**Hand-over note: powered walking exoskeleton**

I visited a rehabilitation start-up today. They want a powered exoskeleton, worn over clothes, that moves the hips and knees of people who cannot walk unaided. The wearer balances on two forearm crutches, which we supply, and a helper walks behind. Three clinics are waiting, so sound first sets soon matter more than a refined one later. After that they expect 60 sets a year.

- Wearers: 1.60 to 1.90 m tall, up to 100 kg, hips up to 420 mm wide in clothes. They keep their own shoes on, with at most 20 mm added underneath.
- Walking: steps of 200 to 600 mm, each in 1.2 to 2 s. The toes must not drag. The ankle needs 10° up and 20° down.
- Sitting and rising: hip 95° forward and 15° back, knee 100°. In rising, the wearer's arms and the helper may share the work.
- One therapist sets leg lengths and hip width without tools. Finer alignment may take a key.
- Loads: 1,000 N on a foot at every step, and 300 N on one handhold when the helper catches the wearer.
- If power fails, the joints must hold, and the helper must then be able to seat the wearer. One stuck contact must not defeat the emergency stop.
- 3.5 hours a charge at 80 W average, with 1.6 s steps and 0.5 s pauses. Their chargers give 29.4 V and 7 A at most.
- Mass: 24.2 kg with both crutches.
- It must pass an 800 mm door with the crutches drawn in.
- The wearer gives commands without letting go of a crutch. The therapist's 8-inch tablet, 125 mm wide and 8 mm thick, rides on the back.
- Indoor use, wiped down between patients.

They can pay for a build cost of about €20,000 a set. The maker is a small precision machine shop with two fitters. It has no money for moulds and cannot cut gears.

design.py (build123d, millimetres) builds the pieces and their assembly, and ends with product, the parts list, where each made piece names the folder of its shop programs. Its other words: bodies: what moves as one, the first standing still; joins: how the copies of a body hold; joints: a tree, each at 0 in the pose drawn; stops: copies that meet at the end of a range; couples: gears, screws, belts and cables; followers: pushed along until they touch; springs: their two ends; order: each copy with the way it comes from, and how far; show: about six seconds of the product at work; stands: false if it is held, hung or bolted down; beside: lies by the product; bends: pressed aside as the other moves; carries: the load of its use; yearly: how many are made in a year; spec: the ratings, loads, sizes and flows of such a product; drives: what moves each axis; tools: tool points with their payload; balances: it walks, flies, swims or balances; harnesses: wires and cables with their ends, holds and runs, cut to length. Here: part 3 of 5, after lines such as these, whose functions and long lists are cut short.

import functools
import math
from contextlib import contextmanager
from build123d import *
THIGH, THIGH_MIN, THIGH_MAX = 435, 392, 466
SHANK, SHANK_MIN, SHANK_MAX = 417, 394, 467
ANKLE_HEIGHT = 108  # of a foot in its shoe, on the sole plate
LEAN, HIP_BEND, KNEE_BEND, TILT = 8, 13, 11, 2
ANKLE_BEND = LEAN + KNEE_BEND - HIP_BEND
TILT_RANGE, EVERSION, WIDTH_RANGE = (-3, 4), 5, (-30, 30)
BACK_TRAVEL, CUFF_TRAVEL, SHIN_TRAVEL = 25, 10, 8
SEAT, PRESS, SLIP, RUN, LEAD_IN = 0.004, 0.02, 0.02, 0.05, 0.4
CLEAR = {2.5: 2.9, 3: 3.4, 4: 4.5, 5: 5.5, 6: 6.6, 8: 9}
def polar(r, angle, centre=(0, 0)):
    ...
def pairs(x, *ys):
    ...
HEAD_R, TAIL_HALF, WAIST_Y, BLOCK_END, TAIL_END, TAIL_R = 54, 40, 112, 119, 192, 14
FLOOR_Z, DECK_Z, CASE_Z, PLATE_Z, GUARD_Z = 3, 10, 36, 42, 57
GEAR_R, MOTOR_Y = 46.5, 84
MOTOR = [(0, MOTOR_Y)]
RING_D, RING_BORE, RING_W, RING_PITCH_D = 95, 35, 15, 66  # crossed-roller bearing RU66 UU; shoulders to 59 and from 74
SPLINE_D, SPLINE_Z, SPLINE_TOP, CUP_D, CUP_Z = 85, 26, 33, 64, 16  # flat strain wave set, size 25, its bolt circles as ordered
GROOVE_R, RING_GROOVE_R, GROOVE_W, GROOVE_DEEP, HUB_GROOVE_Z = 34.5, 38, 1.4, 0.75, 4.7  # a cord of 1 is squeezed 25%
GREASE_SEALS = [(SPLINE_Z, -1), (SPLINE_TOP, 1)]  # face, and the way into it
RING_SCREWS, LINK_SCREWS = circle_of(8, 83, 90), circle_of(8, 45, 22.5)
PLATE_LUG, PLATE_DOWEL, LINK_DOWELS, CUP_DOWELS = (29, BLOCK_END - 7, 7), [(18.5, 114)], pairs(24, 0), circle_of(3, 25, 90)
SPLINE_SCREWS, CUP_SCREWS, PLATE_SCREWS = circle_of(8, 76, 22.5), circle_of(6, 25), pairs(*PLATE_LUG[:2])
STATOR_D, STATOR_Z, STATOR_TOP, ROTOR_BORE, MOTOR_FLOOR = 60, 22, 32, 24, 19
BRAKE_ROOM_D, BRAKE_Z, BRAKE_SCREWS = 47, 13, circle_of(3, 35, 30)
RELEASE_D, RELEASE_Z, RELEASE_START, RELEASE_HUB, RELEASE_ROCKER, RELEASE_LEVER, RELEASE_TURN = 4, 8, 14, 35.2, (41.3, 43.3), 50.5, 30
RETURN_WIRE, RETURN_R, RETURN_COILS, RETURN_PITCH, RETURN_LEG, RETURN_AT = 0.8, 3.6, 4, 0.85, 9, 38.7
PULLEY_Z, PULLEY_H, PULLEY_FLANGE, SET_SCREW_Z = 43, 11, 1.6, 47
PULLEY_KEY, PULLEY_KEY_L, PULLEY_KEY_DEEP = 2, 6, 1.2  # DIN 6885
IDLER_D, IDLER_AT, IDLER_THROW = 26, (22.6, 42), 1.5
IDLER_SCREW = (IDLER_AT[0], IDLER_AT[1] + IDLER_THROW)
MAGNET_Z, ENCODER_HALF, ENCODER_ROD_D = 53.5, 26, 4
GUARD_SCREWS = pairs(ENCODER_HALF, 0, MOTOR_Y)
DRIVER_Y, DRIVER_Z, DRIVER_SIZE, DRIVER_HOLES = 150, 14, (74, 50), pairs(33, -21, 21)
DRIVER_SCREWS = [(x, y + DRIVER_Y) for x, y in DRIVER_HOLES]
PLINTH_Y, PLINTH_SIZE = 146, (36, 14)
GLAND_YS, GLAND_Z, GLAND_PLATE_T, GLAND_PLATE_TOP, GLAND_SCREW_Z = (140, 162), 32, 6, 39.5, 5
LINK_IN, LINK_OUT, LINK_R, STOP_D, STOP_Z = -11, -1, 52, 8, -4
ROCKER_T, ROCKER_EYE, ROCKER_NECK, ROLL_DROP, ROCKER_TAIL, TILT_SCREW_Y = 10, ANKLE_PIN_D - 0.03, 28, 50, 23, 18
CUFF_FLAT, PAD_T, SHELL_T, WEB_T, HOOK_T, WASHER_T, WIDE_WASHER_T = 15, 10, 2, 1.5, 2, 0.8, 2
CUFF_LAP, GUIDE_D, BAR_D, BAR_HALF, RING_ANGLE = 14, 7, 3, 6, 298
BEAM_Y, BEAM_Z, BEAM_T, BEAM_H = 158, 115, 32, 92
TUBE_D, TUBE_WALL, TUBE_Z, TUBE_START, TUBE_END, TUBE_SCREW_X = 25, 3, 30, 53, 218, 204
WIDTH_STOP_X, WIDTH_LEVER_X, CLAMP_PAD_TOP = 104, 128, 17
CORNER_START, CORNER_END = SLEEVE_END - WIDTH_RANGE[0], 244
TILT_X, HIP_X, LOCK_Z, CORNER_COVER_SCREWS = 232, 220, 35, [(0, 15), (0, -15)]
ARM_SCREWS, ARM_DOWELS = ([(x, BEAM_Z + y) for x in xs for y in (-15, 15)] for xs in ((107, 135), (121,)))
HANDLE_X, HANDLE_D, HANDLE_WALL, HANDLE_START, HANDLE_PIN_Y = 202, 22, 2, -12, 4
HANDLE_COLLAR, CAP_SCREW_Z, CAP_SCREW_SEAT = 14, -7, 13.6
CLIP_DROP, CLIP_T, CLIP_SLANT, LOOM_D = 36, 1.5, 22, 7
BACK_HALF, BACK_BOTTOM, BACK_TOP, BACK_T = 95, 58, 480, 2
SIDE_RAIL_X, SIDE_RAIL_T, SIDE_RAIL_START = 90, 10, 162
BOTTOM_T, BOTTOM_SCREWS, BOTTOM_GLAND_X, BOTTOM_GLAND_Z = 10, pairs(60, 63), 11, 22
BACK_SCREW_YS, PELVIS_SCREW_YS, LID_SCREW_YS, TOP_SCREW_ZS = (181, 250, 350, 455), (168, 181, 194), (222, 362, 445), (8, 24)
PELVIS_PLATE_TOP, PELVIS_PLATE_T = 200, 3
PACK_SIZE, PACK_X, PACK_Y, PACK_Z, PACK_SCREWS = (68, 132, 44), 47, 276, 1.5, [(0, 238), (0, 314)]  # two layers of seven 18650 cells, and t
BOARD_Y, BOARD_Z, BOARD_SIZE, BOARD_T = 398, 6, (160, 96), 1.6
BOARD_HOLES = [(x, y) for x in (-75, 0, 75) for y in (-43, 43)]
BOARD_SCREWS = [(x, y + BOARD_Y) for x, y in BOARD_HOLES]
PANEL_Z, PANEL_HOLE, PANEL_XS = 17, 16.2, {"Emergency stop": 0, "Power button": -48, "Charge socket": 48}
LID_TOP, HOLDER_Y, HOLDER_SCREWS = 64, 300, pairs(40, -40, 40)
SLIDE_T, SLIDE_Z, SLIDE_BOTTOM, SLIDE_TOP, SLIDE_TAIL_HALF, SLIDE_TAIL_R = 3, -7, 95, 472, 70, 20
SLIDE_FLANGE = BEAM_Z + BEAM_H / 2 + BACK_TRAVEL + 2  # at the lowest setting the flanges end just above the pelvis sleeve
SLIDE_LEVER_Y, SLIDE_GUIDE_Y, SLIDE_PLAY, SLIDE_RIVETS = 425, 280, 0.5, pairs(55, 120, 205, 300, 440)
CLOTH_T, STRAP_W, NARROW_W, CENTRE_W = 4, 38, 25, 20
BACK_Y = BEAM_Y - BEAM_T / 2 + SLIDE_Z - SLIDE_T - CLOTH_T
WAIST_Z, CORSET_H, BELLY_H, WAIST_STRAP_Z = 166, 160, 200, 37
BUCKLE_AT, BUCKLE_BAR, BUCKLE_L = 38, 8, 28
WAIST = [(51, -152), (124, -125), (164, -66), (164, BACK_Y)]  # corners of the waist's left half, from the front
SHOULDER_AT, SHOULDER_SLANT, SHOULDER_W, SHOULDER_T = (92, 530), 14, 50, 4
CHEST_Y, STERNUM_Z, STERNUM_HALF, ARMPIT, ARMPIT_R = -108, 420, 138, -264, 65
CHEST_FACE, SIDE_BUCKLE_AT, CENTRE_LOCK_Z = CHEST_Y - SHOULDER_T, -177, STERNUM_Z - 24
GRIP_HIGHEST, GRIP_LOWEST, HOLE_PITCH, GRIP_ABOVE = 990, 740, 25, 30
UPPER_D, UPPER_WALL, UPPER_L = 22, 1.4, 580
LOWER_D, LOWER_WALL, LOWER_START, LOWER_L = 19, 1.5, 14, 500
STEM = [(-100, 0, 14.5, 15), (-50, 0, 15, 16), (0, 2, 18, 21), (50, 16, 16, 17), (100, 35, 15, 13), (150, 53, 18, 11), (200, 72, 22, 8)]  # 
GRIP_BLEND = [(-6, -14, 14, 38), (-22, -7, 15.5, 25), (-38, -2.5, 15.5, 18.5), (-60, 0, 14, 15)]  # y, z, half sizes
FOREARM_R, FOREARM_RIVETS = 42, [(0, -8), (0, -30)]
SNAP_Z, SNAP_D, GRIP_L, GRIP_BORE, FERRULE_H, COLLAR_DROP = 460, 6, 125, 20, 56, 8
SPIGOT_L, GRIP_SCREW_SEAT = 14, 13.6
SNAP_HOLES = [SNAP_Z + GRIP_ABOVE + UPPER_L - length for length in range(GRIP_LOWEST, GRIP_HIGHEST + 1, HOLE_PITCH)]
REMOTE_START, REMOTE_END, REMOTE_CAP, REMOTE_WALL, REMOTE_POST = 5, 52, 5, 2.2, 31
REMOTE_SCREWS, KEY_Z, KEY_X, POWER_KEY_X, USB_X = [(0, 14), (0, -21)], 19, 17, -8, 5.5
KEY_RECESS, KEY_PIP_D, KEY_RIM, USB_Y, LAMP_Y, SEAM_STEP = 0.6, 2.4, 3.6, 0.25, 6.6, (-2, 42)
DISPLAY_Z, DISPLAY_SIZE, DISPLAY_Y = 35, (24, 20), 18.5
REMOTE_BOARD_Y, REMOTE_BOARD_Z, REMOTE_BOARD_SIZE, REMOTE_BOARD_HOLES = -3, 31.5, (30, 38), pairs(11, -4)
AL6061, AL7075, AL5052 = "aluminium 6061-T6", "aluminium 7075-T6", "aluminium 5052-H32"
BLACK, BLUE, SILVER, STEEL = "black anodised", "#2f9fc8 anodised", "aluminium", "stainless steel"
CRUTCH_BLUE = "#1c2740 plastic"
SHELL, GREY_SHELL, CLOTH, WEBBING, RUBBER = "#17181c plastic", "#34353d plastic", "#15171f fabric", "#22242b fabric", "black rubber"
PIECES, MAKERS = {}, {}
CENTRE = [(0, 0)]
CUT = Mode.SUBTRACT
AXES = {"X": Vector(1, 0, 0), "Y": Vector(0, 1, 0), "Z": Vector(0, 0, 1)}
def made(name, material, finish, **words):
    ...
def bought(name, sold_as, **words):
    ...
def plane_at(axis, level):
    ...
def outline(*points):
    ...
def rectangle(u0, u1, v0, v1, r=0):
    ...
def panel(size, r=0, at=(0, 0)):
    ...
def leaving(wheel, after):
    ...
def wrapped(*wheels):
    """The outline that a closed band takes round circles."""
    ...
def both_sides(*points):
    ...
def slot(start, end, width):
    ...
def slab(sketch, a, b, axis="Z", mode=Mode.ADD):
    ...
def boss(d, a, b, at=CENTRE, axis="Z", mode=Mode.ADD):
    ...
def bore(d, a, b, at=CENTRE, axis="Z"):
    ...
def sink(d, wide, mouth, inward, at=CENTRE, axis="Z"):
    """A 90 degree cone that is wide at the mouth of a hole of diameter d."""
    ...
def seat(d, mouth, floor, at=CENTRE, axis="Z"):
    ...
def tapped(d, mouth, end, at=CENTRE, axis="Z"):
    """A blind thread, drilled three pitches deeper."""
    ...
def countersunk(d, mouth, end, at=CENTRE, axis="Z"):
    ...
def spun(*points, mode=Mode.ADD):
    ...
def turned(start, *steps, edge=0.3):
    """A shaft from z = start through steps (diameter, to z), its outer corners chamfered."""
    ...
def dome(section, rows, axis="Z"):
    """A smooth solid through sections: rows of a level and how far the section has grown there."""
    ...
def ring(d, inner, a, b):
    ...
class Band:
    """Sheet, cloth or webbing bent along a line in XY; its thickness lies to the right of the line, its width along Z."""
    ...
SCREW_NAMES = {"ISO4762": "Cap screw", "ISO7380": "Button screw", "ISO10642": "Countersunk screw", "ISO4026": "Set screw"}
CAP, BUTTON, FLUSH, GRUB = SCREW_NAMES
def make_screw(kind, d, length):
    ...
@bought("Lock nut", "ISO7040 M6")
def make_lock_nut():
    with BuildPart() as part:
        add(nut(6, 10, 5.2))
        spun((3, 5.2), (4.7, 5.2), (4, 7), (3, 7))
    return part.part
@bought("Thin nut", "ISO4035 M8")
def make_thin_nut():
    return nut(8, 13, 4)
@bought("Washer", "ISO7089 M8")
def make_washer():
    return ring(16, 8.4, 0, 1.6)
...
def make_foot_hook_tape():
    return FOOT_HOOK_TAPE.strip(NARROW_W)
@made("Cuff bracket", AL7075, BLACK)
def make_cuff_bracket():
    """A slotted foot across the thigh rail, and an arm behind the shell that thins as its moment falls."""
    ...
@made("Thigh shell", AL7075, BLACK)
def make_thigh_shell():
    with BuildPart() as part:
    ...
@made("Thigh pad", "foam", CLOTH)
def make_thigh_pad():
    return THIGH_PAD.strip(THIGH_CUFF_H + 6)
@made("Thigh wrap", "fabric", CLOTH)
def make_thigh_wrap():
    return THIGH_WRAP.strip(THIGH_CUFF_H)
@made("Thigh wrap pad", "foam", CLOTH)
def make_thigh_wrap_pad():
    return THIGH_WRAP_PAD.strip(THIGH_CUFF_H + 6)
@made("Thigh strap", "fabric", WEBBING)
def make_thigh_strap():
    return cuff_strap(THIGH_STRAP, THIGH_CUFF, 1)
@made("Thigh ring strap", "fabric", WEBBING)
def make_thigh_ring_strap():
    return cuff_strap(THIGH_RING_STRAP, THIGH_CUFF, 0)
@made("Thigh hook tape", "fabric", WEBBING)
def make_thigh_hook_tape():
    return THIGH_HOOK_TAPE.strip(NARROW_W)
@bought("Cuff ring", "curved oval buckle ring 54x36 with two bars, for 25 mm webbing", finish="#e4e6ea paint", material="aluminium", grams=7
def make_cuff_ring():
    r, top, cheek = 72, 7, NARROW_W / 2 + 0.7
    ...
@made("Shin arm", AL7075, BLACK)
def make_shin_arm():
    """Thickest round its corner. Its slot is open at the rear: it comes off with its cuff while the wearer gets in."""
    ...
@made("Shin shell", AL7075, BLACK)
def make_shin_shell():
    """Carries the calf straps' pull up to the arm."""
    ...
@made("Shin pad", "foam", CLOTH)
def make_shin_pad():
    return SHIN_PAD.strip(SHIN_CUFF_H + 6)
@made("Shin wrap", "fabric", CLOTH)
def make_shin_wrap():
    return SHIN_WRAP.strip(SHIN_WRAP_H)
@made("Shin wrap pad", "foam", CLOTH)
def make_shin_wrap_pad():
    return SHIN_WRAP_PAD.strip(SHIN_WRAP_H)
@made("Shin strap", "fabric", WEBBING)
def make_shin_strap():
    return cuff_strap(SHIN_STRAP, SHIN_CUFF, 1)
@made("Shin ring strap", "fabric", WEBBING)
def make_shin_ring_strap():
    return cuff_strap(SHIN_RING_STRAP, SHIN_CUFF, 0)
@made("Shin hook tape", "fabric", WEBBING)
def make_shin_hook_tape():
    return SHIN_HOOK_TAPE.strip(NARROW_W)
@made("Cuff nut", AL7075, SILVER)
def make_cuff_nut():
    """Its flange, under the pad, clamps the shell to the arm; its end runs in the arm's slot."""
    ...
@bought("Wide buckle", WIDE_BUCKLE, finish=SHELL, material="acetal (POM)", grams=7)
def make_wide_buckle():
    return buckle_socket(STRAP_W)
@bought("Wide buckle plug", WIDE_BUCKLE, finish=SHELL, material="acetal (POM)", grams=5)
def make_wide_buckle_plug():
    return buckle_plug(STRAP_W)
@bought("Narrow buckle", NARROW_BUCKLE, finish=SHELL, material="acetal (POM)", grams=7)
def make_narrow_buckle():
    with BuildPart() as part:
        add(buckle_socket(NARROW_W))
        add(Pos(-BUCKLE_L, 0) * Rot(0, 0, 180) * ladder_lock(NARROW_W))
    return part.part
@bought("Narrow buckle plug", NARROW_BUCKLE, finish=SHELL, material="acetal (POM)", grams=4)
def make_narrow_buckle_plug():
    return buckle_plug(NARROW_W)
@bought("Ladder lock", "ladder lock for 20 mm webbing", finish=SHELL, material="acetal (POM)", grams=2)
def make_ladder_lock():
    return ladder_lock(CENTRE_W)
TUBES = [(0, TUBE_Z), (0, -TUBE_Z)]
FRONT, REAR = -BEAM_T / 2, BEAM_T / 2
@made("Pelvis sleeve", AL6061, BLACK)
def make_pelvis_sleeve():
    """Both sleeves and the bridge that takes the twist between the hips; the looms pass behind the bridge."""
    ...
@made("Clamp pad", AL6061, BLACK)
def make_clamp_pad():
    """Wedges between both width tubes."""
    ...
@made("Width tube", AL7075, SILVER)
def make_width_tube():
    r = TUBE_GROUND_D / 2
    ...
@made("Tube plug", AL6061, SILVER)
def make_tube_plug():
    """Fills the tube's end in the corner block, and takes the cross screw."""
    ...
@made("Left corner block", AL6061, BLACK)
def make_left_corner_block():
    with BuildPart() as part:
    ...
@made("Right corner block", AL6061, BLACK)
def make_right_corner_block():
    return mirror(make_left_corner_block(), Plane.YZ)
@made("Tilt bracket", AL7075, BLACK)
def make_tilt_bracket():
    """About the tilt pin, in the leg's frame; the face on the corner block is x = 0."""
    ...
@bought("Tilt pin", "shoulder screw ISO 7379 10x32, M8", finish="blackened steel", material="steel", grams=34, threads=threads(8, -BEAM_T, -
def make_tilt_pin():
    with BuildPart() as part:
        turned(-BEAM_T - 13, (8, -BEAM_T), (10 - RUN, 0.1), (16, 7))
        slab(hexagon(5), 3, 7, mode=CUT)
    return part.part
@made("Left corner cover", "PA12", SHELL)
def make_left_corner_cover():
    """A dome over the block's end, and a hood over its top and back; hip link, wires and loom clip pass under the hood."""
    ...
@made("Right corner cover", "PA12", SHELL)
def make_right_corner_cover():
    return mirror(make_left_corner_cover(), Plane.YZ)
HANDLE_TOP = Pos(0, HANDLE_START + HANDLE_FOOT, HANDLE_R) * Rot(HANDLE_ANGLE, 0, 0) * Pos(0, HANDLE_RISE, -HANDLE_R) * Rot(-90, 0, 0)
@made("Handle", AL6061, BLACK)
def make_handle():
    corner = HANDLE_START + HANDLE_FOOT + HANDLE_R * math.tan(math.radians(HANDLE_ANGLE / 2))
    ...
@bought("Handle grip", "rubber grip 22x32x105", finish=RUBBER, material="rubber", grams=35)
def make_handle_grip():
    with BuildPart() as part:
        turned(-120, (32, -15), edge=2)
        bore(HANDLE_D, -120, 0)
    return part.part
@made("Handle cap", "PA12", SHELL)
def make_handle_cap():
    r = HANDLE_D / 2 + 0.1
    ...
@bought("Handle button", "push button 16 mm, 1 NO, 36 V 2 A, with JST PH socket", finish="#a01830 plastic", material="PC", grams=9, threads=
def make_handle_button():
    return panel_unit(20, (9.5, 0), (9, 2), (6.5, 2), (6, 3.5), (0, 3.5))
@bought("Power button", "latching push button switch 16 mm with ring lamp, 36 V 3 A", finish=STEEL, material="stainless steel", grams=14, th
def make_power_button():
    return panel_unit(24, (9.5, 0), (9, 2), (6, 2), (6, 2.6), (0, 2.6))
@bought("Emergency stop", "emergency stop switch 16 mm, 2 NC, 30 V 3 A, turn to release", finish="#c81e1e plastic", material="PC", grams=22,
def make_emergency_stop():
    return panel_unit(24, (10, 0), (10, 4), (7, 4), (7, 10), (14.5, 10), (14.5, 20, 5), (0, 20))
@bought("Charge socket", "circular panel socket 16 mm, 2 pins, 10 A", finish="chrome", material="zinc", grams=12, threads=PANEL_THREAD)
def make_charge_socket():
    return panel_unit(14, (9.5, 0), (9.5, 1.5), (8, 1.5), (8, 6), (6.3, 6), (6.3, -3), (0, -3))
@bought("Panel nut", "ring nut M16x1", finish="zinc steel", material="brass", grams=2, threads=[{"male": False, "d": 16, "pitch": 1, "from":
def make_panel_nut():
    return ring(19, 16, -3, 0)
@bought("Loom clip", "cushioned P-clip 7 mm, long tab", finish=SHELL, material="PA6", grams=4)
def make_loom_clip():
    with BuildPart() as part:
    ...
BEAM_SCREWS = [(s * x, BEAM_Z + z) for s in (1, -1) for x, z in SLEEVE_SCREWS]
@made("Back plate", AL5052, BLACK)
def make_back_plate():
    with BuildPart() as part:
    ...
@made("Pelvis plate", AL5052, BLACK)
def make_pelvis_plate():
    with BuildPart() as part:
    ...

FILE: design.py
@made("Side rail", AL6061, BLACK)
def make_side_rail():
    half = SIDE_RAIL_T / 2
    with BuildPart() as part:
        slab(rectangle(SIDE_RAIL_START, BACK_TOP, 0, BEAM_T), -half, half, "X")
        for s in (1, -1):
            for start, end in ((SIDE_RAIL_START + 36, LID_SCREW_YS[0] - 6), (SLIDE_GUIDE_Y + 12, BACK_SCREW_YS[2] - 7), (LID_SCREW_YS[1] + 7, SLIDE_LEVER_Y - 12)):
                slab(rectangle(start, end, 5, BEAM_T - 5, 6), s * 1.5, s * half, "X", CUT)
        tapped(5, 0, 10, [(0, y) for y in BACK_SCREW_YS])
        tapped(5, BEAM_T, BEAM_T - 10, [(0, y) for y in PELVIS_SCREW_YS])
        tapped(4, BEAM_T, BEAM_T - 10, [(0, y) for y in LID_SCREW_YS])
        tapped(4, BACK_TOP, BACK_TOP - 10, [(0, z) for z in TOP_SCREW_ZS], "Y")
        bore(6, -half, half, [(SLIDE_LEVER_Y, BEAM_T / 2)], "X")
        bore(5, -half, half, [(SLIDE_GUIDE_Y, BEAM_T / 2)], "X")
    return part.part


@made("Bottom panel", AL6061, BLACK)
def make_bottom_panel():
    with BuildPart() as part:
        slab(rectangle(-70, 70, 0, BEAM_T, 2), BACK_BOTTOM, BACK_BOTTOM + BOTTOM_T, "Y")
        slab(rectangle(-50, 50, 0, BEAM_T), BACK_BOTTOM + GLAND_PLATE_T, BACK_BOTTOM + BOTTOM_T, "Y", CUT)
        for x in (BOTTOM_GLAND_X, -BOTTOM_GLAND_X):  # open, so that a loom lifts out with its gland and plugs
            slab(slot((x, BOTTOM_GLAND_Z), (x, 2 * BEAM_T), 12.2), BACK_BOTTOM, BACK_BOTTOM + BOTTOM_T, "Y", CUT)
        tapped(4, 0, 10, BOTTOM_SCREWS)
        tapped(4, BEAM_T, BEAM_T - 10, BOTTOM_SCREWS)
    return part.part


@made("Top panel", AL5052, BLACK)
def make_top_panel():
    with BuildPart() as part:
        slab(rectangle(0.5 - BACK_HALF, BACK_HALF - 0.5, -BACK_T, BEAM_T, 1), 0, BACK_T, "Y")
        bore(PANEL_HOLE, 0, BACK_T, [(x, PANEL_Z) for x in PANEL_XS.values()], "Y")
        bore(CLEAR[4], 0, BACK_T, pairs(SIDE_RAIL_X, *TOP_SCREW_ZS), "Y")
    return part.part


@made("Main board", "FR4", "green plastic")
def make_main_board():
    return bare_board(BOARD_SIZE, BOARD_HOLES)


COMPUTER_SIZE, COMPUTER_AT = (34, 40), (-54, 6)


@bought("Computer", "system-on-module computer with Bluetooth 4.0 and 802.11 b/g/n, 3.3 V 2 W", finish="zinc steel", material="FR4", grams=12)
def make_computer():
    with BuildPart() as part:
        slab(panel(COMPUTER_SIZE), 0, 1.2)
        slab(panel((30, 32), 1, (0, -2)), 1.2, 3.6)
    return part.part


@bought("Battery", "lithium-ion battery pack 7s2p, 25.55 V 5.7 Ah 20 A, with protection board and thermistor", finish="#1560bd plastic", material="PVC", grams=720)
def make_battery():
    with BuildPart() as part:
        slab(rectangle(-PACK_SIZE[1] / 2, PACK_SIZE[1] / 2, 0, PACK_SIZE[2], 9), -PACK_SIZE[0] / 2, PACK_SIZE[0] / 2, "X")
    return part.part


@made("Battery pad", "foam", CLOTH)
def make_battery_pad():
    with BuildPart() as part:
        slab(panel((PACK_SIZE[0] - 4, PACK_SIZE[1] - 20), 4), 0, 2)
    return part.part


@made("Battery clamp", "PA12", SHELL)
def make_battery_clamp():
    top, across, along = PACK_Z + PACK_SIZE[2], 2 * PACK_X + PACK_SIZE[0], PACK_SIZE[1]
    posts = [(x, y - PACK_Y) for x, y in PACK_SCREWS]
    with BuildPart() as part:
        slab(panel((across + 5, along + 5), 2), top - 13, top + 3.5)
        slab(panel((across + 0.6, along + 0.6)), 0, top, mode=CUT)
        for s in (1, -1):
            slab(panel((46, 96), 8, (s * PACK_X, 0)), top, top + 4, mode=CUT)
            slab(panel((2, along + 1), at=(s * (PACK_X - PACK_SIZE[0] / 2 - 1.3), 0)), top - 13, top)
        boss(8.5, 0, top + 4, posts)
        bore(CLEAR[4], 0, top + 4, posts)
    return part.part


@bought("Tie mount", "self-adhesive cable tie mount 10x12", finish=SHELL, material="PA6", grams=1)
def make_tie_mount():
    with BuildPart() as part:
        slab(panel((8, 12), 1), 0, 4.5)
        slab(panel((8, 4)), 1.2, 3, mode=CUT)
    return part.part


@made("Lid", "PA12", SHELL)
def make_lid():
    def section(grown):
        return rectangle(-BACK_HALF - grown, BACK_HALF + grown, PELVIS_PLATE_TOP + 1 - grown, BACK_TOP + BACK_T + grown, 4 - grown / 2)
    screws = pairs(SIDE_RAIL_X, *LID_SCREW_YS)
    with BuildPart() as hollow:
        add(dome(section, [(BEAM_T - 1, -2.4), (42, -2.9), (50, -5.2), (56, -10.5), (59.7, -19), (LID_TOP - 2.4, -30)]))
        for x, y in screws:
            slab(slot((x, y), (1.2 * x, y), 12), 0, LID_TOP, mode=CUT)
        bore(10, LID_TOP - 8, LID_TOP, [(x, y + HOLDER_Y) for x, y in HOLDER_SCREWS])
    with BuildPart() as part:
        add(dome(section, [(BEAM_T, 0), (42, -0.5), (51, -3), (58, -9), (62, -18), (LID_TOP, -30)]))
        add(hollow.part, mode=CUT)
        for x, y in screws:
            slab(slot((x, y), (1.2 * x, y), 8.6), BEAM_T + 3, LID_TOP, mode=CUT)
        bore(CLEAR[4], BEAM_T, LID_TOP, screws)
        bore(4, LID_TOP - 6.5, LID_TOP, [(x, y + HOLDER_Y) for x, y in HOLDER_SCREWS])
        for x in range(-40, 41, 10):  # vents over the board
            slab(slot((x, BOARD_Y), (x, BOARD_Y + 36), 2.5), LID_TOP - 4, LID_TOP, mode=CUT)
    return part.part


@made("Tablet holder", "PA12", GREY_SHELL)
def make_tablet_holder():
    """An open pocket for an 8 inch tablet."""
    with BuildPart() as part:
        slab(panel((132, 120), 8), 0, 16)
        slab(rectangle(-63, 63, -57, 70, 5), 3, 13.5, mode=CUT)
        slab(rectangle(-54, 54, -48, 80, 10), 3, 16, mode=CUT)
        countersunk(3, 3, 0, HOLDER_SCREWS)
    return part.part


SLIDE_HALF = BACK_HALF + SLIDE_PLAY
BACK_SLIDE = Band(SLIDE_T, (-SLIDE_HALF, 28), (-SLIDE_HALF, SLIDE_Z, SLIDE_T), (SLIDE_HALF, SLIDE_Z, SLIDE_T), (SLIDE_HALF, 28))


@made("Back slide", AL5052, BLACK)
def make_back_slide():
    """A channel round the side rails that carries the harness; y is the back's Z, z its Y."""
    bend = SLIDE_HALF - SLIDE_T
    tail = [(SLIDE_TAIL_HALF, SLIDE_BOTTOM, SLIDE_TAIL_R), (SLIDE_TAIL_HALF, SLIDE_FLANGE, SLIDE_TAIL_R), (bend, SLIDE_FLANGE), (bend, SLIDE_TOP)]
    with BuildPart() as part:
        slab(BACK_SLIDE.section(), SLIDE_FLANGE, SLIDE_TOP)
        fillet(part.edges().filter_by(Axis.X).group_by(Axis.Y)[-1], 8)
        slab(outline(*both_sides(*tail)), SLIDE_Z - SLIDE_T, SLIDE_Z, "Y")
        for window in (outline(*both_sides((40, 235, 20), (40, 316, 10), (68, 316, 14), (68, 426, 14))), rectangle(-38, 38, 112, 178, 20)):
            slab(window, SLIDE_Z - SLIDE_T, SLIDE_Z, "Y", CUT)
        for z, d in ((SLIDE_LEVER_Y, 6), (SLIDE_GUIDE_Y, GUIDE_D)):
            slab(slot((BEAM_T / 2, z - BACK_TRAVEL), (BEAM_T / 2, z + BACK_TRAVEL), d + 0.3), -2 * BACK_HALF, 2 * BACK_HALF, "X", CUT)
        bore(4.2, SLIDE_Z - SLIDE_T, SLIDE_Z, SLIDE_RIVETS, "Y")
    return part.part


# ======== Harness


def toward(a, b, distance):
    return tuple(Vector(a) + (Vector(b) - Vector(a)).normalized() * distance)[:2]


def outside(a, b):
    return (Vector(b) - Vector(a)).normalized().cross(AXES["Z"])


ROUND_BAR, TAIL_OVER = BAR_D / 2 + WEB_T, 2 * WEB_T + RUN  # of a strap in a ladder lock: its outer radius, and its tail's top


def waist_strap():
    """From its free tail round the bar of the buckle's plug, and over the gap onto the corset."""
    first, second, r = outside(WAIST[0], WAIST[1]), outside(WAIST[1], WAIST[2]), 30
    centre = Vector(WAIST[1]) + (first + second) * (CLOTH_T - r) / (1 + first.dot(second))
    bar = Vector(toward(WAIST[0], WAIST[1], BUCKLE_AT + BUCKLE_BAR)) + first * (CLOTH_T + ROUND_BAR)
    tail, end = (Vector(toward(WAIST[1], WAIST[2], along)) + second * (CLOTH_T + off) for along, off in ((56, TAIL_OVER), (52, 0)))
    return Band(WEB_T, *[(p.X, p.Y, radius) for p, radius in ((tail, 0), (centre, -r - TAIL_OVER), (bar, -ROUND_BAR), (centre, r), (end, 0))], between=(0, 0))


def side_strap():
    """From its free tail round the bar of the buckle's plug, and under the arm to the back pad."""
    centre, back, r = (CHEST_FACE + ARMPIT_R, ARMPIT + ARMPIT_R), BACK_Y - WEB_T, 25
    bar = (CHEST_FACE - ROUND_BAR, SIDE_BUCKLE_AT - BUCKLE_BAR, -ROUND_BAR)
    tail = [(centre[0] + 35, ARMPIT - TAIL_OVER, 0), (*centre, -ARMPIT_R - TAIL_OVER)]
    return Band(WEB_T, *tail, bar, (*centre, ARMPIT_R), (back - r, ARMPIT + r, r), (back, -205, 0), between=(0, 0))


def centre_strap():
    """From its free tail round the ladder lock's bar, and down behind the belly pad."""
    belly, r = WAIST[0][1] + WEB_T, 40
    bar = (CHEST_FACE - ROUND_BAR, CENTRE_LOCK_Z - BUCKLE_BAR, -ROUND_BAR)
    slope = [(CHEST_FACE - r, CENTRE_LOCK_Z - 30, -r), (belly + r, 274, r)]
    angle = leaving(*slope)
    tail = [(*polar(55, angle + 90, polar(TAIL_OVER - r, angle, slope[0])), 0), (*slope[0][:2], r - TAIL_OVER)]
    return Band(WEB_T, *tail, bar, *slope, (belly, 235, 0), between=(0, 0))


CORSET = Band(CLOTH_T, *both_sides((*WAIST[3], 85), (*WAIST[2], 60), toward(WAIST[1], WAIST[2], 14))[::-1])
BELLY_PAD = Band(CLOTH_T, *both_sides((*WAIST[0], 50), toward(WAIST[0], WAIST[1], 54)))
WAIST_STRAP = waist_strap()
SHOULDER = [(BACK_Y - SHOULDER_T, -36, 60), (5, 6, 110), (CHEST_Y, -48, 70)]
SHOULDER_STRAP = Band(SHOULDER_T, (BACK_Y - SHOULDER_T, -140), *SHOULDER, (CHEST_Y, -190))
SHOULDER_PAD = Band(6, (CHEST_Y, -170), *SHOULDER[::-1], (BACK_Y - SHOULDER_T, -100))
# The tails let each shoulder loop out by 110, the sternum strap by 120 and the centre strap by 60; each draws in as far
SIDE_STRAP, CENTRE_STRAP = side_strap(), centre_strap()
STERNUM_STRAP = Band(WEB_T, (STERNUM_HALF - 16, -TAIL_OVER, 0), (BUCKLE_L / 2 + BUCKLE_BAR, -ROUND_BAR, -ROUND_BAR), (STERNUM_HALF, 0, 0), between=(0, 0))


@made("Corset", "fabric", CLOTH)
def make_corset():
    with BuildPart() as part:
        add(CORSET.strip(CORSET_H, 22))
        bore(4.2, BACK_Y, BACK_Y + CLOTH_T, [(x, z - WAIST_Z) for x, z in SLIDE_RIVETS[:4]], "Y")
    return part.part


@made("Back pad", "fabric", CLOTH)
def make_back_pad():
    with BuildPart() as part:
        slab(outline(*both_sides((170, 262, 25), (150, 478, 30))), 0, CLOTH_T, "Y")
        bore(4.2, 0, CLOTH_T, SLIDE_RIVETS[4:], "Y")
    return part.part


@made("Depth liner", "foam", WEBBING)
def make_depth_liner():
    with BuildPart() as part:
        slab(panel((150, 150), 25), -PAD_T, 0, "Y")
    return part.part


@made("Belly pad", "fabric", CLOTH)
def make_belly_pad():
    return BELLY_PAD.strip(BELLY_H, 44)


@made("Belly flap", "fabric", "#1d2230 fabric")
def make_belly_flap():
    with BuildPart() as part:
        slab(panel((82, BELLY_H - 24), 14), -3, 0, "Y")
    return part.part


@made("Waist strap", "fabric", WEBBING)
def make_waist_strap():
    return WAIST_STRAP.strip(STRAP_W)


@made("Shoulder strap", "fabric", CLOTH)
def make_shoulder_strap():
    return SHOULDER_STRAP.strip(SHOULDER_W, 14)


@made("Shoulder pad", "foam", CLOTH)
def make_shoulder_pad():
    return SHOULDER_PAD.strip(SHOULDER_W - 4, 12)


@made("Side strap", "fabric", WEBBING)
def make_side_strap():
    return SIDE_STRAP.strip(NARROW_W)


@made("Sternum strap", "fabric", WEBBING)
def make_sternum_strap():
    return STERNUM_STRAP.strip(NARROW_W)


@made("Centre tab", "fabric", "#12384e fabric")
def make_centre_tab():
    with BuildPart() as part:
        slab(rectangle(-CENTRE_W / 2, CENTRE_W / 2, CENTRE_LOCK_Z - STERNUM_Z - 17, NARROW_W / 2, 2), 0, WEB_T, "Y")
    return part.part


@made("Centre strap", "fabric", "#12384e fabric")
def make_centre_strap():
    return CENTRE_STRAP.strip(CENTRE_W)


# ======== Crutches


@made("Upper tube", AL6061, BLUE)
def make_upper_tube():
    with BuildPart() as part:
        boss(UPPER_D, 0, UPPER_L)
        bore(UPPER_D - 2 * UPPER_WALL, 0, UPPER_L)
        bore(SNAP_D + 0.2, -UPPER_D, UPPER_D, [(0, z) for z in SNAP_HOLES], "X")
    return part.part


@made("Lower tube", AL6061, BLUE)
def make_lower_tube():
    with BuildPart() as part:
        boss(LOWER_D, 0, LOWER_L)
        bore(LOWER_D - 2 * LOWER_WALL, 0, LOWER_L)
        bore(SNAP_D + 0.2, -LOWER_D, LOWER_D, [(0, SNAP_Z - LOWER_START)], "X")
    return part.part


@bought("Snap button", "double snap button 6 mm for 16 mm bore, spring steel", finish="zinc steel", material="spring steel", grams=5, flexible=True)
def make_snap_button():
    with BuildPart() as part:
        slab(Band(0.5, (-6.8, 5), (-6.8, -6, 10), (-3, -40, 2.5), (3, -40, 2.5), (6.8, -6, 10), (6.8, 5)).section(), -3.2, 3.2, "Y")
        for s in (1, -1):
            boss(SNAP_D, s * 7, s * 13, axis="X")
    return part.part


@bought("Ferrule", "crutch ferrule 19 mm", finish="#7d8c96 plastic", material="rubber", grams=45)
def make_ferrule():
    with BuildPart() as part:
        spun((0, 0), (22, 0, 6), (22, 20, 4), (16, 28, 6), (14, FERRULE_H, 2), (LOWER_D / 2 - 0.3, FERRULE_H), (LOWER_D / 2 - 0.3, LOWER_START), (0, LOWER_START))
    return part.part


@made("Crutch collar", "PA12", "#6f86b4 plastic")
def make_crutch_collar():
    with BuildPart() as part:
        spun((LOWER_D / 2 + 0.15, -COLLAR_DROP), (13.5, -COLLAR_DROP, 3), (13.5, 18, 1.5), (UPPER_D / 2 + 0.1, 18), (UPPER_D / 2 + 0.1, 0), (LOWER_D / 2 + 0.15, 0))
    return part.part


def crutch_stem(inset):
    with BuildPart() as part:
        for sections in (STEM[:2], STEM[1:]):  # the socket, and the stem above it
            for z, y, across, along in sections:
                with BuildSketch(Plane.XY.offset(z)), Locations((0, y)):
                    Ellipse(max(across, along) - inset, min(across, along) - inset, rotation=90 * (along > across))
            loft()
    return part.part


FOREARM = Pos(0, 25, 205) * Rot(-20, 0, 0)


@made("Forearm cuff", "PA12", CRUTCH_BLUE)
def make_forearm_cuff():
    with BuildPart() as part:
        add(ring(2 * FOREARM_R + 8, 2 * FOREARM_R, -50, 50))
        slab(wrapped((-14, 16, 22), (50, -36, 8), (50, 6, 8)), -50, 50, "X", Mode.INTERSECT)
        bore(18, -50, 50, [(-12, 16)], "X")
        slab(rectangle(-26, 26, -50, 0), -50, 50, mode=CUT)
        bore(4.2, 0, 50, FOREARM_RIVETS, "Y")
        bore(8, 0, FOREARM_R + 1, FOREARM_RIVETS, "Y")
    return part.part


@made("Crutch handle", "PA12", CRUTCH_BLUE)
def make_crutch_handle():
    """Socket, grip and stem, solid where they meet; the origin is where the grip's axis meets the shaft's."""
    with BuildPart() as bed:  # the cuff is riveted on
        spun((0, -65), (FOREARM_R - 8, -65), (FOREARM_R, -45), (FOREARM_R + 4, -45), (FOREARM_R + 4, 60), (0, 60))
        boss(4.2, 0, 70, FOREARM_RIVETS, "Y")
        boss(8, FOREARM_R + 10, 70, FOREARM_RIVETS, "Y")
    with BuildPart() as grip:
        spun((0, 0), (15, 0), (15, 30, 60), (17, 65, 150), (14, 115, 14), (19, GRIP_L - 1.5), (19, GRIP_L), (0, GRIP_L))
    with BuildPart() as hollow:
        add(crutch_stem(3))
        slab(panel((60, 200)), 36, 128, mode=Mode.INTERSECT)
    with BuildPart() as blend:
        for y, z, across, high in GRIP_BLEND:
            with BuildSketch(plane_at("Y", y)), Locations((0, z)):
                Ellipse(high, across, rotation=90)
        loft()
    with BuildPart() as part:
        add(crutch_stem(0))
        add(FOREARM * bed.part, mode=CUT)
        add(Rot(90, 0, 0) * grip.part)
        add(blend.part)
        add(hollow.part, mode=CUT)
        seat(UPPER_D + 0.2, STEM[0][0], -GRIP_ABOVE)
        bore(9, -GRIP_ABOVE, 40, [(0, 4)])  # lets the powder out
        seat(GRIP_BORE, -GRIP_L, -28, axis="Y")
        bore(3.2, -GRIP_BORE, 0, [(0, SPIGOT_L / 2 - GRIP_L)])
        bore(6.2, -GRIP_BORE, -GRIP_SCREW_SEAT, [(0, SPIGOT_L / 2 - GRIP_L)])
    return part.part


def grip_spigot():
    boss(GRIP_BORE - 0.3, -SPIGOT_L, 0)
    bore(8, -SPIGOT_L, 0)
    bore(2.3, -GRIP_BORE, 0, [(0, -SPIGOT_L / 2)], "Y")


@made("Grip plug", "PA12", "#e8ebef plastic")
def make_grip_plug():
    with BuildPart() as part:
        spun((0, 0), (19, 0, 1), (19, 9, 4), (10, 9), (9, 7), (0, 7))
        grip_spigot()
    return part.part


# ======== Remote on the right crutch: Z forward along the grip, Y up


def remote_outline(inset=0):
    return outline(*both_sides((16.5 - inset, inset - 29, 11 - inset), (22 - inset, 25 - inset, 14 - inset)))

def remote_lip(a, b):
    slab(remote_outline(REMOTE_WALL + 0.2), a, b)
    slab(remote_outline(REMOTE_WALL + 1.4), a, b, mode=CUT)


@made("Remote base", "PA12", SHELL)
def make_remote_base():
    with BuildPart() as part:
        slab(remote_outline(), 0, REMOTE_START)
        fillet(part.edges().group_by(Axis.Z)[0], 2.5)
        fillet(part.edges().group_by(Axis.Z)[-1], 1.2)
        remote_lip(REMOTE_START, REMOTE_START + 2.5)
        grip_spigot()
        bore(13, 0, REMOTE_START)
        boss(8, REMOTE_START, REMOTE_POST, REMOTE_SCREWS)
        bore(4, REMOTE_POST - 6.5, REMOTE_POST, REMOTE_SCREWS)
    return part.part


def remote_half(up):
    with BuildPart() as part:
        slab(remote_outline(), REMOTE_START, REMOTE_END)
        with BuildPart(mode=CUT):
            slab(remote_outline(REMOTE_WALL), REMOTE_START, REMOTE_END)
            slab(panel((50, DISPLAY_SIZE[1] + 7), at=(0, DISPLAY_Z)), DISPLAY_Y, 30, "Y", CUT)
            bore(5.5, -30, REMOTE_BOARD_Y, [(x, REMOTE_BOARD_Z - y) for x, y in REMOTE_BOARD_HOLES], "Y")
        for s in (1, -1):
            with Locations(Plane((s * (KEY_X + KEY_RIM / 2), 0, KEY_Z), z_dir=(s, 0, 0))):
                Cone(11.5, 7.5, KEY_RIM)
        bore(10.5, -30, 30, [(0, KEY_Z)], "X")
        bore(12.6, -KEY_X, KEY_X, [(0, KEY_Z)], "X")
        slab(outline((22.5, DISPLAY_Z - 12), (26, DISPLAY_Z - 15), (26, DISPLAY_Z + 15), (22.5, DISPLAY_Z + 12)), -30, 30, "X", CUT)
        slab(panel((DISPLAY_SIZE[0] + 0.2, DISPLAY_SIZE[1] + 0.2), 3, (0, DISPLAY_Z)), 0, 30, "Y", CUT)
        bore(1.7, REMOTE_BOARD_Y - 7, REMOTE_BOARD_Y, [(x, REMOTE_BOARD_Z - y) for x, y in REMOTE_BOARD_HOLES], "Y")
        slab(outline((0, 0), (0, SEAM_STEP[1] - 1), SEAM_STEP, (SEAM_STEP[0], REMOTE_END), (up * 30, REMOTE_END), (up * 30, 0)), -30, 30, "X", Mode.INTERSECT)
    return part.part


@made("Remote top", "PA12", SHELL)
def make_remote_top():
    return remote_half(1)


@made("Remote bottom", "PA12", SHELL)
def make_remote_bottom():
    return remote_half(-1)


@made("Remote cap", "PA12", "#2b5f78 plastic")
def make_remote_cap():
    with BuildPart() as part:
        slab(remote_outline(), 0, REMOTE_CAP)
        fillet(part.edges().group_by(Axis.Z)[-1], 3.5)
        remote_lip(-2.5, 0)
        countersunk(3, REMOTE_CAP, 0, REMOTE_SCREWS)
        bore(7.5, 0, REMOTE_CAP, [(POWER_KEY_X, 0)])
        bore(9.6, 0, KEY_RECESS, [(POWER_KEY_X, 0)])
        slab(panel((13.4, 7.4), 1.5, (USB_X, USB_Y)), 0, REMOTE_CAP, mode=CUT)  # USB-C plug, overmould 12.35 x 6.5
        bore(3, 0, REMOTE_CAP, [(USB_X, LAMP_Y)])  # status lamp
        slab(slot((USB_X, USB_Y), (USB_X, LAMP_Y), 4.6), REMOTE_CAP - 1, REMOTE_CAP, mode=CUT)
    return part.part


def remote_key(d, height, pip):
    """The pip stands 0.3 off its switch, which works in 0.2; the key can go 1."""
    with BuildPart() as part:
        spun((0, -1 - pip), (KEY_PIP_D / 2, -1 - pip), (KEY_PIP_D / 2, -1), (d / 2 + 1, -1), (d / 2 + 1, 0), (d / 2, 0), (d / 2, height, 1.5), (0, height))
    return part.part


@made("Side key", "PA12", GREY_SHELL)
def make_side_key():
    return remote_key(10, KEY_RIM - 0.3, 0.5)  # the rim takes a knock


@made("Power key", "PA12", GREY_SHELL)
def make_power_key():
    top = REMOTE_CAP + 0.6
    with BuildPart() as part:
        add(remote_key(7, top, 1.2))
        sink(2.4, 3.4, top, 0)
    return part.part


@made("Remote board", "FR4", "green plastic")
def make_remote_board():
    return bare_board(REMOTE_BOARD_SIZE, REMOTE_BOARD_HOLES, hole=2.4)


@bought("Display", "OLED display module 0.66 inch, I2C, 3.3 V 20 mA", finish="#0b1a26 plastic", material="glass", grams=3)
def make_display():
    with BuildPart() as part:
        slab(panel(DISPLAY_SIZE, 3), 0, 3.8, "Y")
    return part.part


@bought("Remote cell", "lithium-ion cell 18650, 3.63 V 2.6 Ah, sleeved, with protection, thermistor and leads", finish="#1560bd plastic", material="steel", grams=48)
def make_remote_cell():
    with BuildPart() as part:
        turned(0, (GRIP_BORE - 0.6, 69), edge=0.6)
    return part.part


@made("Cell buffer", "foam", CLOTH)
def make_cell_buffer():
    return ring(GRIP_BORE - 0.5, 8, 0, 8)


# ======== Putting it together. Places are written for the wearer's left side; the right side is their mirror image.

PLACES, BODIES, ORDER = {}, {"back": []}, [[]]
JOINS, JOINTS, STOPS, COUPLES, FOLLOWERS, SPRINGS, BENDS, DRIVES, TOOLS, HARNESSES = ([] for _ in range(10))
SIDES = {"left": 1, "right": -1}
TURNS_OUT = 12  # take a setting screw off its thread
UP, DOWN = (0, 0, 1), (0, 0, -1)
PLUS_X, MINUS_X, PLUS_Y, MINUS_Y = (1, 0, 0), (-1, 0, 0), (0, 1, 0), (0, -1, 0)


class Frame:
    def __init__(self, place, side=1):
        self.place, self.side = place, side

    def __mul__(self, move):
        return Frame(self.place * move, self.side)

    def on(self, side):
        return Frame(self.place, side)

    def at(self, x=0, y=0, z=0, up=UP, along=None):
        return self * Plane((x, y, z), along or (PLUS_Y if up[0] else PLUS_X), up).location

    def each(self, spots, z, up=UP):
        return [self.at(x, y, z, up) for x, y in spots]

    def point(self, x=0, y=0, z=0):
        p = (self.place * Pos(x, y, z)).position
        return [self.side * p.X, p.Y, p.Z]

    def way(self, x, y, z):
        return [b - a for a, b in zip(self.point(), self.point(x, y, z))]

    def turn(self, x, y, z):
        """An axis about which both sides turn as mirror images."""
        return [self.side * v for v in self.way(x, y, z)]

    def location(self, mirrored="X"):
        """mirrored: the axis along which the piece is symmetric, or its right-hand twin is mirrored."""
        return Plane(self.point(), self.way(self.side if mirrored == "X" else 1, 0, 0), self.way(0, 0, self.side if mirrored == "Z" else 1)).location


def put(piece, frames, body, way=UP, travel=40, mirrored="X", together=False, **words):
    """Places copies, and gives their names. They come from way, in their own frame; together: in one step with the last."""
    names = []
    for frame in frames if isinstance(frames, list) else [frames]:
        PLACES.setdefault(piece, []).append(frame.location(mirrored))
        names.append(f"{piece}-{len(PLACES[piece])}")
        step = words or {"from": [round(v, 6) + 0 for v in frame.way(*way)], "travel": travel}
        if together or len(names) > 1 and ORDER[-1][-1].get("from") == step.get("from"):
            ORDER[-1][-1]["put"].append(names[-1])
        else:
            ORDER[-1].append({"put": names[-1:], **step})
    BODIES.setdefault(body, []).extend(names)
    return names if isinstance(frames, list) else names[0]


def screws(kind, d, length, frames, body):
    piece = f"{SCREW_NAMES[kind]} M{d}x{length}"
    if piece not in PIECES:
        bought(piece, f"{kind} M{d}x{length}")(lambda: make_screw(kind, d, length))
    return put(piece, frames, body, travel=length + 5)


@contextmanager
def group(name, way, travel):
    ORDER.append([])
    yield
    steps = ORDER.pop()
    ORDER[-1] += [{"group": name, "steps": steps}, {"put": [f"@{name}"], "from": way, "travel": travel}]


def join(how, copies, *others):
    JOINS.extend([copy, other, how] for copy in (copies if isinstance(copies, list) else [copies]) for other in others)
    return copies


def joint(name, kind, on, moves, frame, axis, limits=None, now=0, stops=(), **words):
    JOINTS.append({"name": name, "type": kind, "on": on, "moves": moves, "at": frame.point(), "axis": frame.turn(*axis) if kind == "hinge" else frame.way(*axis), **words})
    if limits:
        JOINTS[-1]["range"] = [end - now for end in limits]
        STOPS.extend({"joint": name, "at": end - now, "between": pair} for end, pair in zip(limits, stops))


def ball_bearing(kind, frame, fixed, turning, shaft, way=UP):
    put(f"{kind} bearing outer", frame, fixed, way)
    join("press", put(f"{kind} bearing inner", frame, turning, together=True), shaft)


def skeleton():
    """The frames of trunk, hip link, thigh, shank, rocker and foot, with the soles flat on the floor and the ankles on y = 0."""
    trunk = Rot(LEAN, 0, 0)
    hip = trunk * Pos(TILT_X, 0, BEAM_Z) * Rot(0, TILT, 0) * Pos(HIP_X - TILT_X, 0, -BEAM_Z) * Plane.YZ.location
    thigh = hip * Rot(0, 0, -HIP_BEND)
    shank = thigh * Pos(0, -THIGH) * Rot(0, 0, KNEE_BEND)
    rocker = shank * Pos(0, -SHANK, LINK_OUT) * Rot(0, 0, -ANKLE_BEND)
    foot = rocker * Pos(0, -ROLL_DROP) * Rot(-TILT, 0, 0)
    lift = Pos(0, -foot.position.Y, ANKLE_HEIGHT - ROLL_DROP - foot.position.Z)
    return [Frame(lift * frame) for frame in (trunk, hip, thigh, shank, rocker, foot)]


TRUNK, HIP_FRAME, THIGH_FRAME, SHANK_FRAME, ROCKER_FRAME, FOOT_FRAME = skeleton()
BEAM = TRUNK.at(0, BEAM_Y, BEAM_Z)
BACK = TRUNK.at(0, BEAM_Y + FRONT, 0, PLUS_Y, MINUS_X)


def build_back():
    plate = put("Back plate", BACK, "back")
    join("press", put("Standoff", BACK.each(BOARD_SCREWS, -BACK_T), "back", DOWN), plate)
    join("press", put("Clinch nut", BACK.each(PACK_SCREWS, -BACK_T, DOWN), "back"), plate)
    sleeve = put("Pelvis sleeve", BEAM, "back", PLUS_Y)
    screws(BUTTON, 6, 14, BACK.each(BEAM_SCREWS, -BACK_T, DOWN), "back")
    put("Side rail", BACK.each(pairs(SIDE_RAIL_X, 0), 0), "back")
    put("Bottom panel", BACK, "back")
    screws(BUTTON, 5, 10, BACK.each(pairs(SIDE_RAIL_X, *BACK_SCREW_YS), -BACK_T, DOWN), "back")
    screws(BUTTON, 4, 10, BACK.each(BOTTOM_SCREWS, -BACK_T, DOWN), "back")
    put("Gland", [BACK.on(s).at(-BOTTOM_GLAND_X, BACK_BOTTOM, BOTTOM_GLAND_Z, MINUS_Y) for s in (1, -1)], "back")
    put("Gland nut", [BACK.on(s).at(-BOTTOM_GLAND_X, BACK_BOTTOM + GLAND_PLATE_T, BOTTOM_GLAND_Z, PLUS_Y) for s in (1, -1)], "back", travel=10)
    join("glue", put("Tie mount", [BACK.on(s).at(-LOOM_X, y) for s in (1, -1) for y in TIE_YS], "back"), plate)
    with group("main board", BACK.way(*UP), 50):
        board = put("Main board", BACK.at(0, BOARD_Y, BOARD_Z), "back")
        join("solder", put("Computer", BACK.at(COMPUTER_AT[0], BOARD_Y + COMPUTER_AT[1], BOARD_Z + BOARD_T), "back"), board)
    screws(BUTTON, 3, 6, BACK.each(BOARD_SCREWS, BOARD_Z + BOARD_T), "back")
    with group("top panel", BACK.way(*PLUS_Y), 50):
        put("Top panel", BACK.at(0, BACK_TOP), "back")
        for piece, x in PANEL_XS.items():
            put(piece, BACK.at(x, BACK_TOP + BACK_T, PANEL_Z, PLUS_Y), "back")
            put("Panel nut", BACK.at(x, BACK_TOP, PANEL_Z, PLUS_Y), "back", DOWN)
    screws(BUTTON, 4, 10, [BACK.at(x, BACK_TOP + BACK_T, z, PLUS_Y) for x, z in pairs(SIDE_RAIL_X, *TOP_SCREW_ZS)], "back")
    return sleeve

def build_corner(side, sleeve):
    s, corner, hip = SIDES[side], f"{side} corner", f"{side} hip link"
    beam, link_frame = BEAM.on(s), HIP_FRAME.on(s)
    with group(corner, beam.way(*PLUS_X), 110):
        block = put(f"{side.title()} corner block", beam, corner)
        tubes = []
        for y, z in TUBES:
            with group(f"{side} width tube {len(tubes) + 1}", beam.way(*MINUS_X), 40):
                tubes.append(join("glue", put("Width tube", beam.at(0, y, z), corner, mirrored="Z"), block))
                join("glue", put("Tube plug", beam.at(TUBE_SCREW_X, y, z, PLUS_X), corner), tubes[-1])
        top = beam.at(HANDLE_X) * HANDLE_TOP
        handle = join("glue", put("Handle", beam.at(HANDLE_X), corner, PLUS_Y), block)
        screws(GRUB, 4, 6, beam.at(CORNER_START + 1, HANDLE_PIN_Y, 0, MINUS_X), corner)
        join("glue", put("Handle grip", top, corner, travel=130), handle)
        tab = beam.at(TUBE_SCREW_X, REAR, -TUBE_Z, PLUS_Y, MINUS_X) * Rot(0, 0, CLIP_SLANT)
        clip = put("Loom clip", tab, corner)
        screws(BUTTON, 5, 16, [beam.at(TUBE_SCREW_X, REAR, TUBE_Z, PLUS_Y), beam.at(TUBE_SCREW_X, REAR + CLIP_T, -TUBE_Z, PLUS_Y)], corner)
    stops = screws(BUTTON, 3, 6, [beam.at(WIDTH_STOP_X, REAR, z, PLUS_Y) for _, z in TUBES], "back")
    pad = put("Clamp pad", beam.at(WIDTH_LEVER_X), "back", PLUS_Y)
    put("Width lever", beam.at(WIDTH_LEVER_X, CLAMP_PAD_TOP, 0, PLUS_Y, MINUS_X), "back")
    joint(f"{side} width", "slide", "back", corner, beam, PLUS_X, WIDTH_RANGE, stops=[[block, sleeve], [tubes[0], stops[0]]], holds_by=[pad, tubes[0]])

    pivot = link_frame.at(BEAM_Y + FRONT, BEAM_Z, TILT_X - HIP_X)
    bracket = put("Tilt bracket", pivot, hip, MINUS_X, mirrored="Y")
    put("Tilt pin", pivot.at(BEAM_T, up=PLUS_X), hip, travel=50)
    washers = put("Washer", [pivot.at(BEAM_T, y, 0, PLUS_X) for y in (LOCK_Z, -LOCK_Z)], hip)
    locks = screws(CAP, 8, 50, [pivot.at(BEAM_T + 1.6, y, 0, PLUS_X) for y in (LOCK_Z, -LOCK_Z)], hip)
    joint(f"{side} hip tilt", "hinge", corner, hip, pivot, PLUS_X, TILT_RANGE, TILT, [[locks[0], block]] * 2, holds_by=[bracket, block])
    link = put(f"{side.title()} hip link", link_frame, hip, DOWN, 10)
    join("press", put("Link dowel", link_frame.each(LINK_DOWELS, LINK_IN + 0.8), hip, DOWN), link)
    join("press", put("Arm dowel", link_frame.each(ARM_DOWELS, LINK_IN + 0.8), hip, DOWN), bracket)
    screws(BUTTON, 6, 20, link_frame.each(ARM_SCREWS, LINK_IN, DOWN), hip)
    put(f"{side.title()} corner cover", beam.at(CORNER_END), corner, PLUS_X, 70)
    screws(BUTTON, 4, 10, [beam.at(CORNER_END + 3, y, z, PLUS_X) for y, z in CORNER_COVER_SCREWS], corner)
    return {"block": block, "clip": clip, "tab": tab, "link": link, "top": top}


def close_handle(side, top):
    corner = f"{side} corner"
    with group(f"{side} handle cap", top.way(*UP), 30):
        put("Handle cap", top, corner)
        button = put("Handle button", top.at(z=26), corner)
        put("Panel nut", top.at(z=23), corner, DOWN)
    screws(BUTTON, 3, 6, [top.at(k * CAP_SCREW_SEAT, 0, CAP_SCREW_Z, (k, 0, 0)) for k in (1, -1)], corner)
    return button


def build_drive(name, frame, driven, case, output, rear, ratio, ports):
    """One drive. frame, driven: the frames of its two sides; case, output: their bodies; rear: the side, along X, of its glands."""
    shaft, rotor, idler, release = f"{name} input", f"{name} rotor", f"{name} idler", f"{name} brake release"
    housing = put("Drive housing", frame, case)
    seals = [frame.at(z=face + way * GROOVE_DEEP / 2) for face, way in GREASE_SEALS]
    put("Bearing O-ring", frame.at(z=RING_W + GROOVE_DEEP / 2), case, DOWN)
    outer = put("Output bearing outer", frame, case, DOWN)
    put("Output bearing inner", driven, output, together=True)
    bush = put("Stop bush", frame.at(*RING_SCREWS[0]), case, DOWN)
    screws(CAP, 4, 25, frame.at(*RING_SCREWS[0], STOP_Z, DOWN), case)
    screws(CAP, 4, 18, frame.each(RING_SCREWS[1:], 4.5, DOWN), case)
    with group(f"{name} hub", driven.way(*DOWN), 40):
        hub = put("Output hub", driven, output)
        put("Hub O-ring", driven.at(z=HUB_GROOVE_Z), output, in_place="opened")
        join("press", put("Cup dowel", driven.each(CUP_DOWELS, CUP_Z - 7.2), output), hub)
    cup = put("Flexspline", driven, output)
    screws(CAP, 5, 12, driven.each(CUP_SCREWS, CUP_Z + 3), output)
    put("Face O-ring", seals[0], case)
    put("Circular spline", frame, case)
    with group(shaft, frame.way(*UP), 40):
        spindle = put("Input shaft", frame, shaft)
        put("Key", frame, shaft, PLUS_X)
        generator = join("glue", put("Wave generator", frame, shaft, DOWN), spindle)
        ball_bearing("Small", frame.at(z=CUP_Z - 5), output, shaft, spindle, DOWN)
        ball_bearing("Input", frame.at(z=CASE_Z), case, shaft, spindle)
    motor = frame.at(0, MOTOR_Y)
    stator = join("glue", put("Stator", motor, case), housing)
    with group(rotor, frame.way(*UP), 40):
        axle = put("Motor shaft", motor, rotor)
        magnets = join("glue", put("Rotor", motor, rotor), axle)
        ball_bearing("Small", motor.at(z=MOTOR_FLOOR - 5), case, rotor, axle, DOWN)
        ball_bearing("Small", motor.at(z=CASE_Z), case, rotor, axle)
        join("glue", put("Magnet", motor.at(z=MAGNET_Z), rotor), axle)
    join("press", put("Plate dowel", frame.each(PLATE_DOWEL, CASE_Z - 10), case), housing)
    with group(f"{name} gear plate", frame.way(*UP), 40):
        put("Gear plate", frame, case)
        put("Face O-ring", seals[1], case, DOWN)
    screws(CAP, 4, 18, frame.each(SPLINE_SCREWS, PLATE_Z - 4), case)
    screws(BUTTON, 4, 14, frame.each(PLATE_SCREWS, PLATE_Z), case)
    pulleys = []
    for piece, at, body, on, d, screw in (("Input pulley", frame, shaft, spindle, 10, 10), ("Motor pulley", motor, rotor, axle, 8, 5)):
        key = at.at(d / 2 - PULLEY_KEY_DEEP, 0, SET_SCREW_Z)
        put("Pulley key", key, body, PLUS_X, 10)
        pulleys.append(join("glue", put(piece, at.at(z=PULLEY_Z), body), on))  # retaining compound
        screws(GRUB, 3, screw, key.at(PULLEY_KEY + screw, up=PLUS_X), body)
    large, small = pulleys
    rod = join("glue", put("Encoder rod", frame, output, travel=60), hub)  # retaining compound, which also seals the hole
    holder = join("glue", put("Magnet cup", frame, output), rod)
    join("glue", put("Magnet", frame.at(z=MAGNET_Z), output), holder)
    put("Idler stud", frame.at(*IDLER_AT), case)
    roller = put("Idler roller", frame.at(*IDLER_AT), idler, together=True)
    belt = put("Belt", frame, case, in_place="wound")
    screws(FLUSH, 4, 18, frame.at(*IDLER_SCREW, PLATE_Z + 12.5), case)
    guard = put("Belt guard", frame, case)
    encoders = put("Encoder board", frame.each(CENTRE + MOTOR, GUARD_Z), case)
    screws(BUTTON, 3, 20, frame.each(GUARD_SCREWS, GUARD_Z + ENCODER_T), case)
    brake = put("Brake", motor, case, DOWN)
    join("glue", put("Brake hub", motor, rotor, together=True), axle)
    screws(CAP, 3, 12, motor.each(BRAKE_SCREWS, 6, DOWN), case)
    coil = (motor.at(rear * RETURN_AT, 0, RELEASE_Z) * Rot(RETURN_DOWN + RETURN_SPREAD, 0, 0)).at(up=PLUS_X, along=DOWN)
    with group(release, frame.way(rear, 0, 0), 40):
        cam = put("Brake release", motor.at(0, 0, RELEASE_Z, (rear, 0, 0), (0, 0, -rear)), release)
        spring = put("Release spring", coil, case, (0, 0, -rear))
    join("press", put("End cap", motor, case, DOWN), housing)
    join("glue", put("Thermal pad", frame.at(0, PLINTH_Y, DRIVER_Z - 1), case), housing)
    driver = put("Driver board", frame.at(0, DRIVER_Y, DRIVER_Z), case)
    screws(BUTTON, 3, 8, frame.each(DRIVER_SCREWS, DRIVER_Z + BOARD_T), case)
    face, out = rear * (TAIL_HALF + GLAND_PLATE_T), (rear, 0, 0)
    with group(f"{name} gland plate", frame.way(*out), 20):
        put("Gland plate", frame.at(rear * TAIL_HALF, sum(GLAND_YS) / 2, 0, out, (0, rear, 0)), case)
        ports = [put(piece, frame.at(face, y, GLAND_Z, out), case) for piece, y in zip(ports, GLAND_YS)]
        put("Gland nut", [frame.at(rear * TAIL_HALF, y, GLAND_Z, (-rear, 0, 0)) for y in GLAND_YS], case)
    last = screws(BUTTON, 4, 12, [frame.at(face, y, GLAND_SCREW_Z, out) for y in GLAND_YS], case)[-1]

    joint(shaft, "hinge", case, shaft, frame, UP)
    joint(rotor, "hinge", case, rotor, motor, UP)
    joint(idler, "hinge", case, idler, frame.at(*IDLER_AT), UP)
    joint(release, "hinge", case, release, motor.at(z=RELEASE_Z), PLUS_X, (0, RELEASE_TURN), stops=[[cam, housing]] * 2)
    SPRINGS.append({"copy": spring, "from": [case, coil.point(*return_wire() @ 0)], "to": [release, coil.point(*return_wire() @ 1)]})
    COUPLES.append({"follows": shaft, "drive": name, "ratio": ratio, "between": [generator, cup], "unit": True})
    COUPLES.append({"follows": rotor, "drive": shaft, "between": [small, large], "belt": belt})
    COUPLES.append({"follows": idler, "drive": shaft, "between": [roller, large], "belt": belt, "crossed": True})
    DRIVES.append({"joint": name, "by": [stator, magnets], "rated": 44, "peak": 98, "speed": 150, "brake": True})  # 0.45 and 1 N m, 150:1, 65%
    return {"name": name, "frame": frame, "case": case, "rear": rear, "housing": housing, "bush": bush, "stator": stator, "guard": guard,
            "encoders": encoders, "brake": brake, "driver": driver, "ports": ports, "last": last}
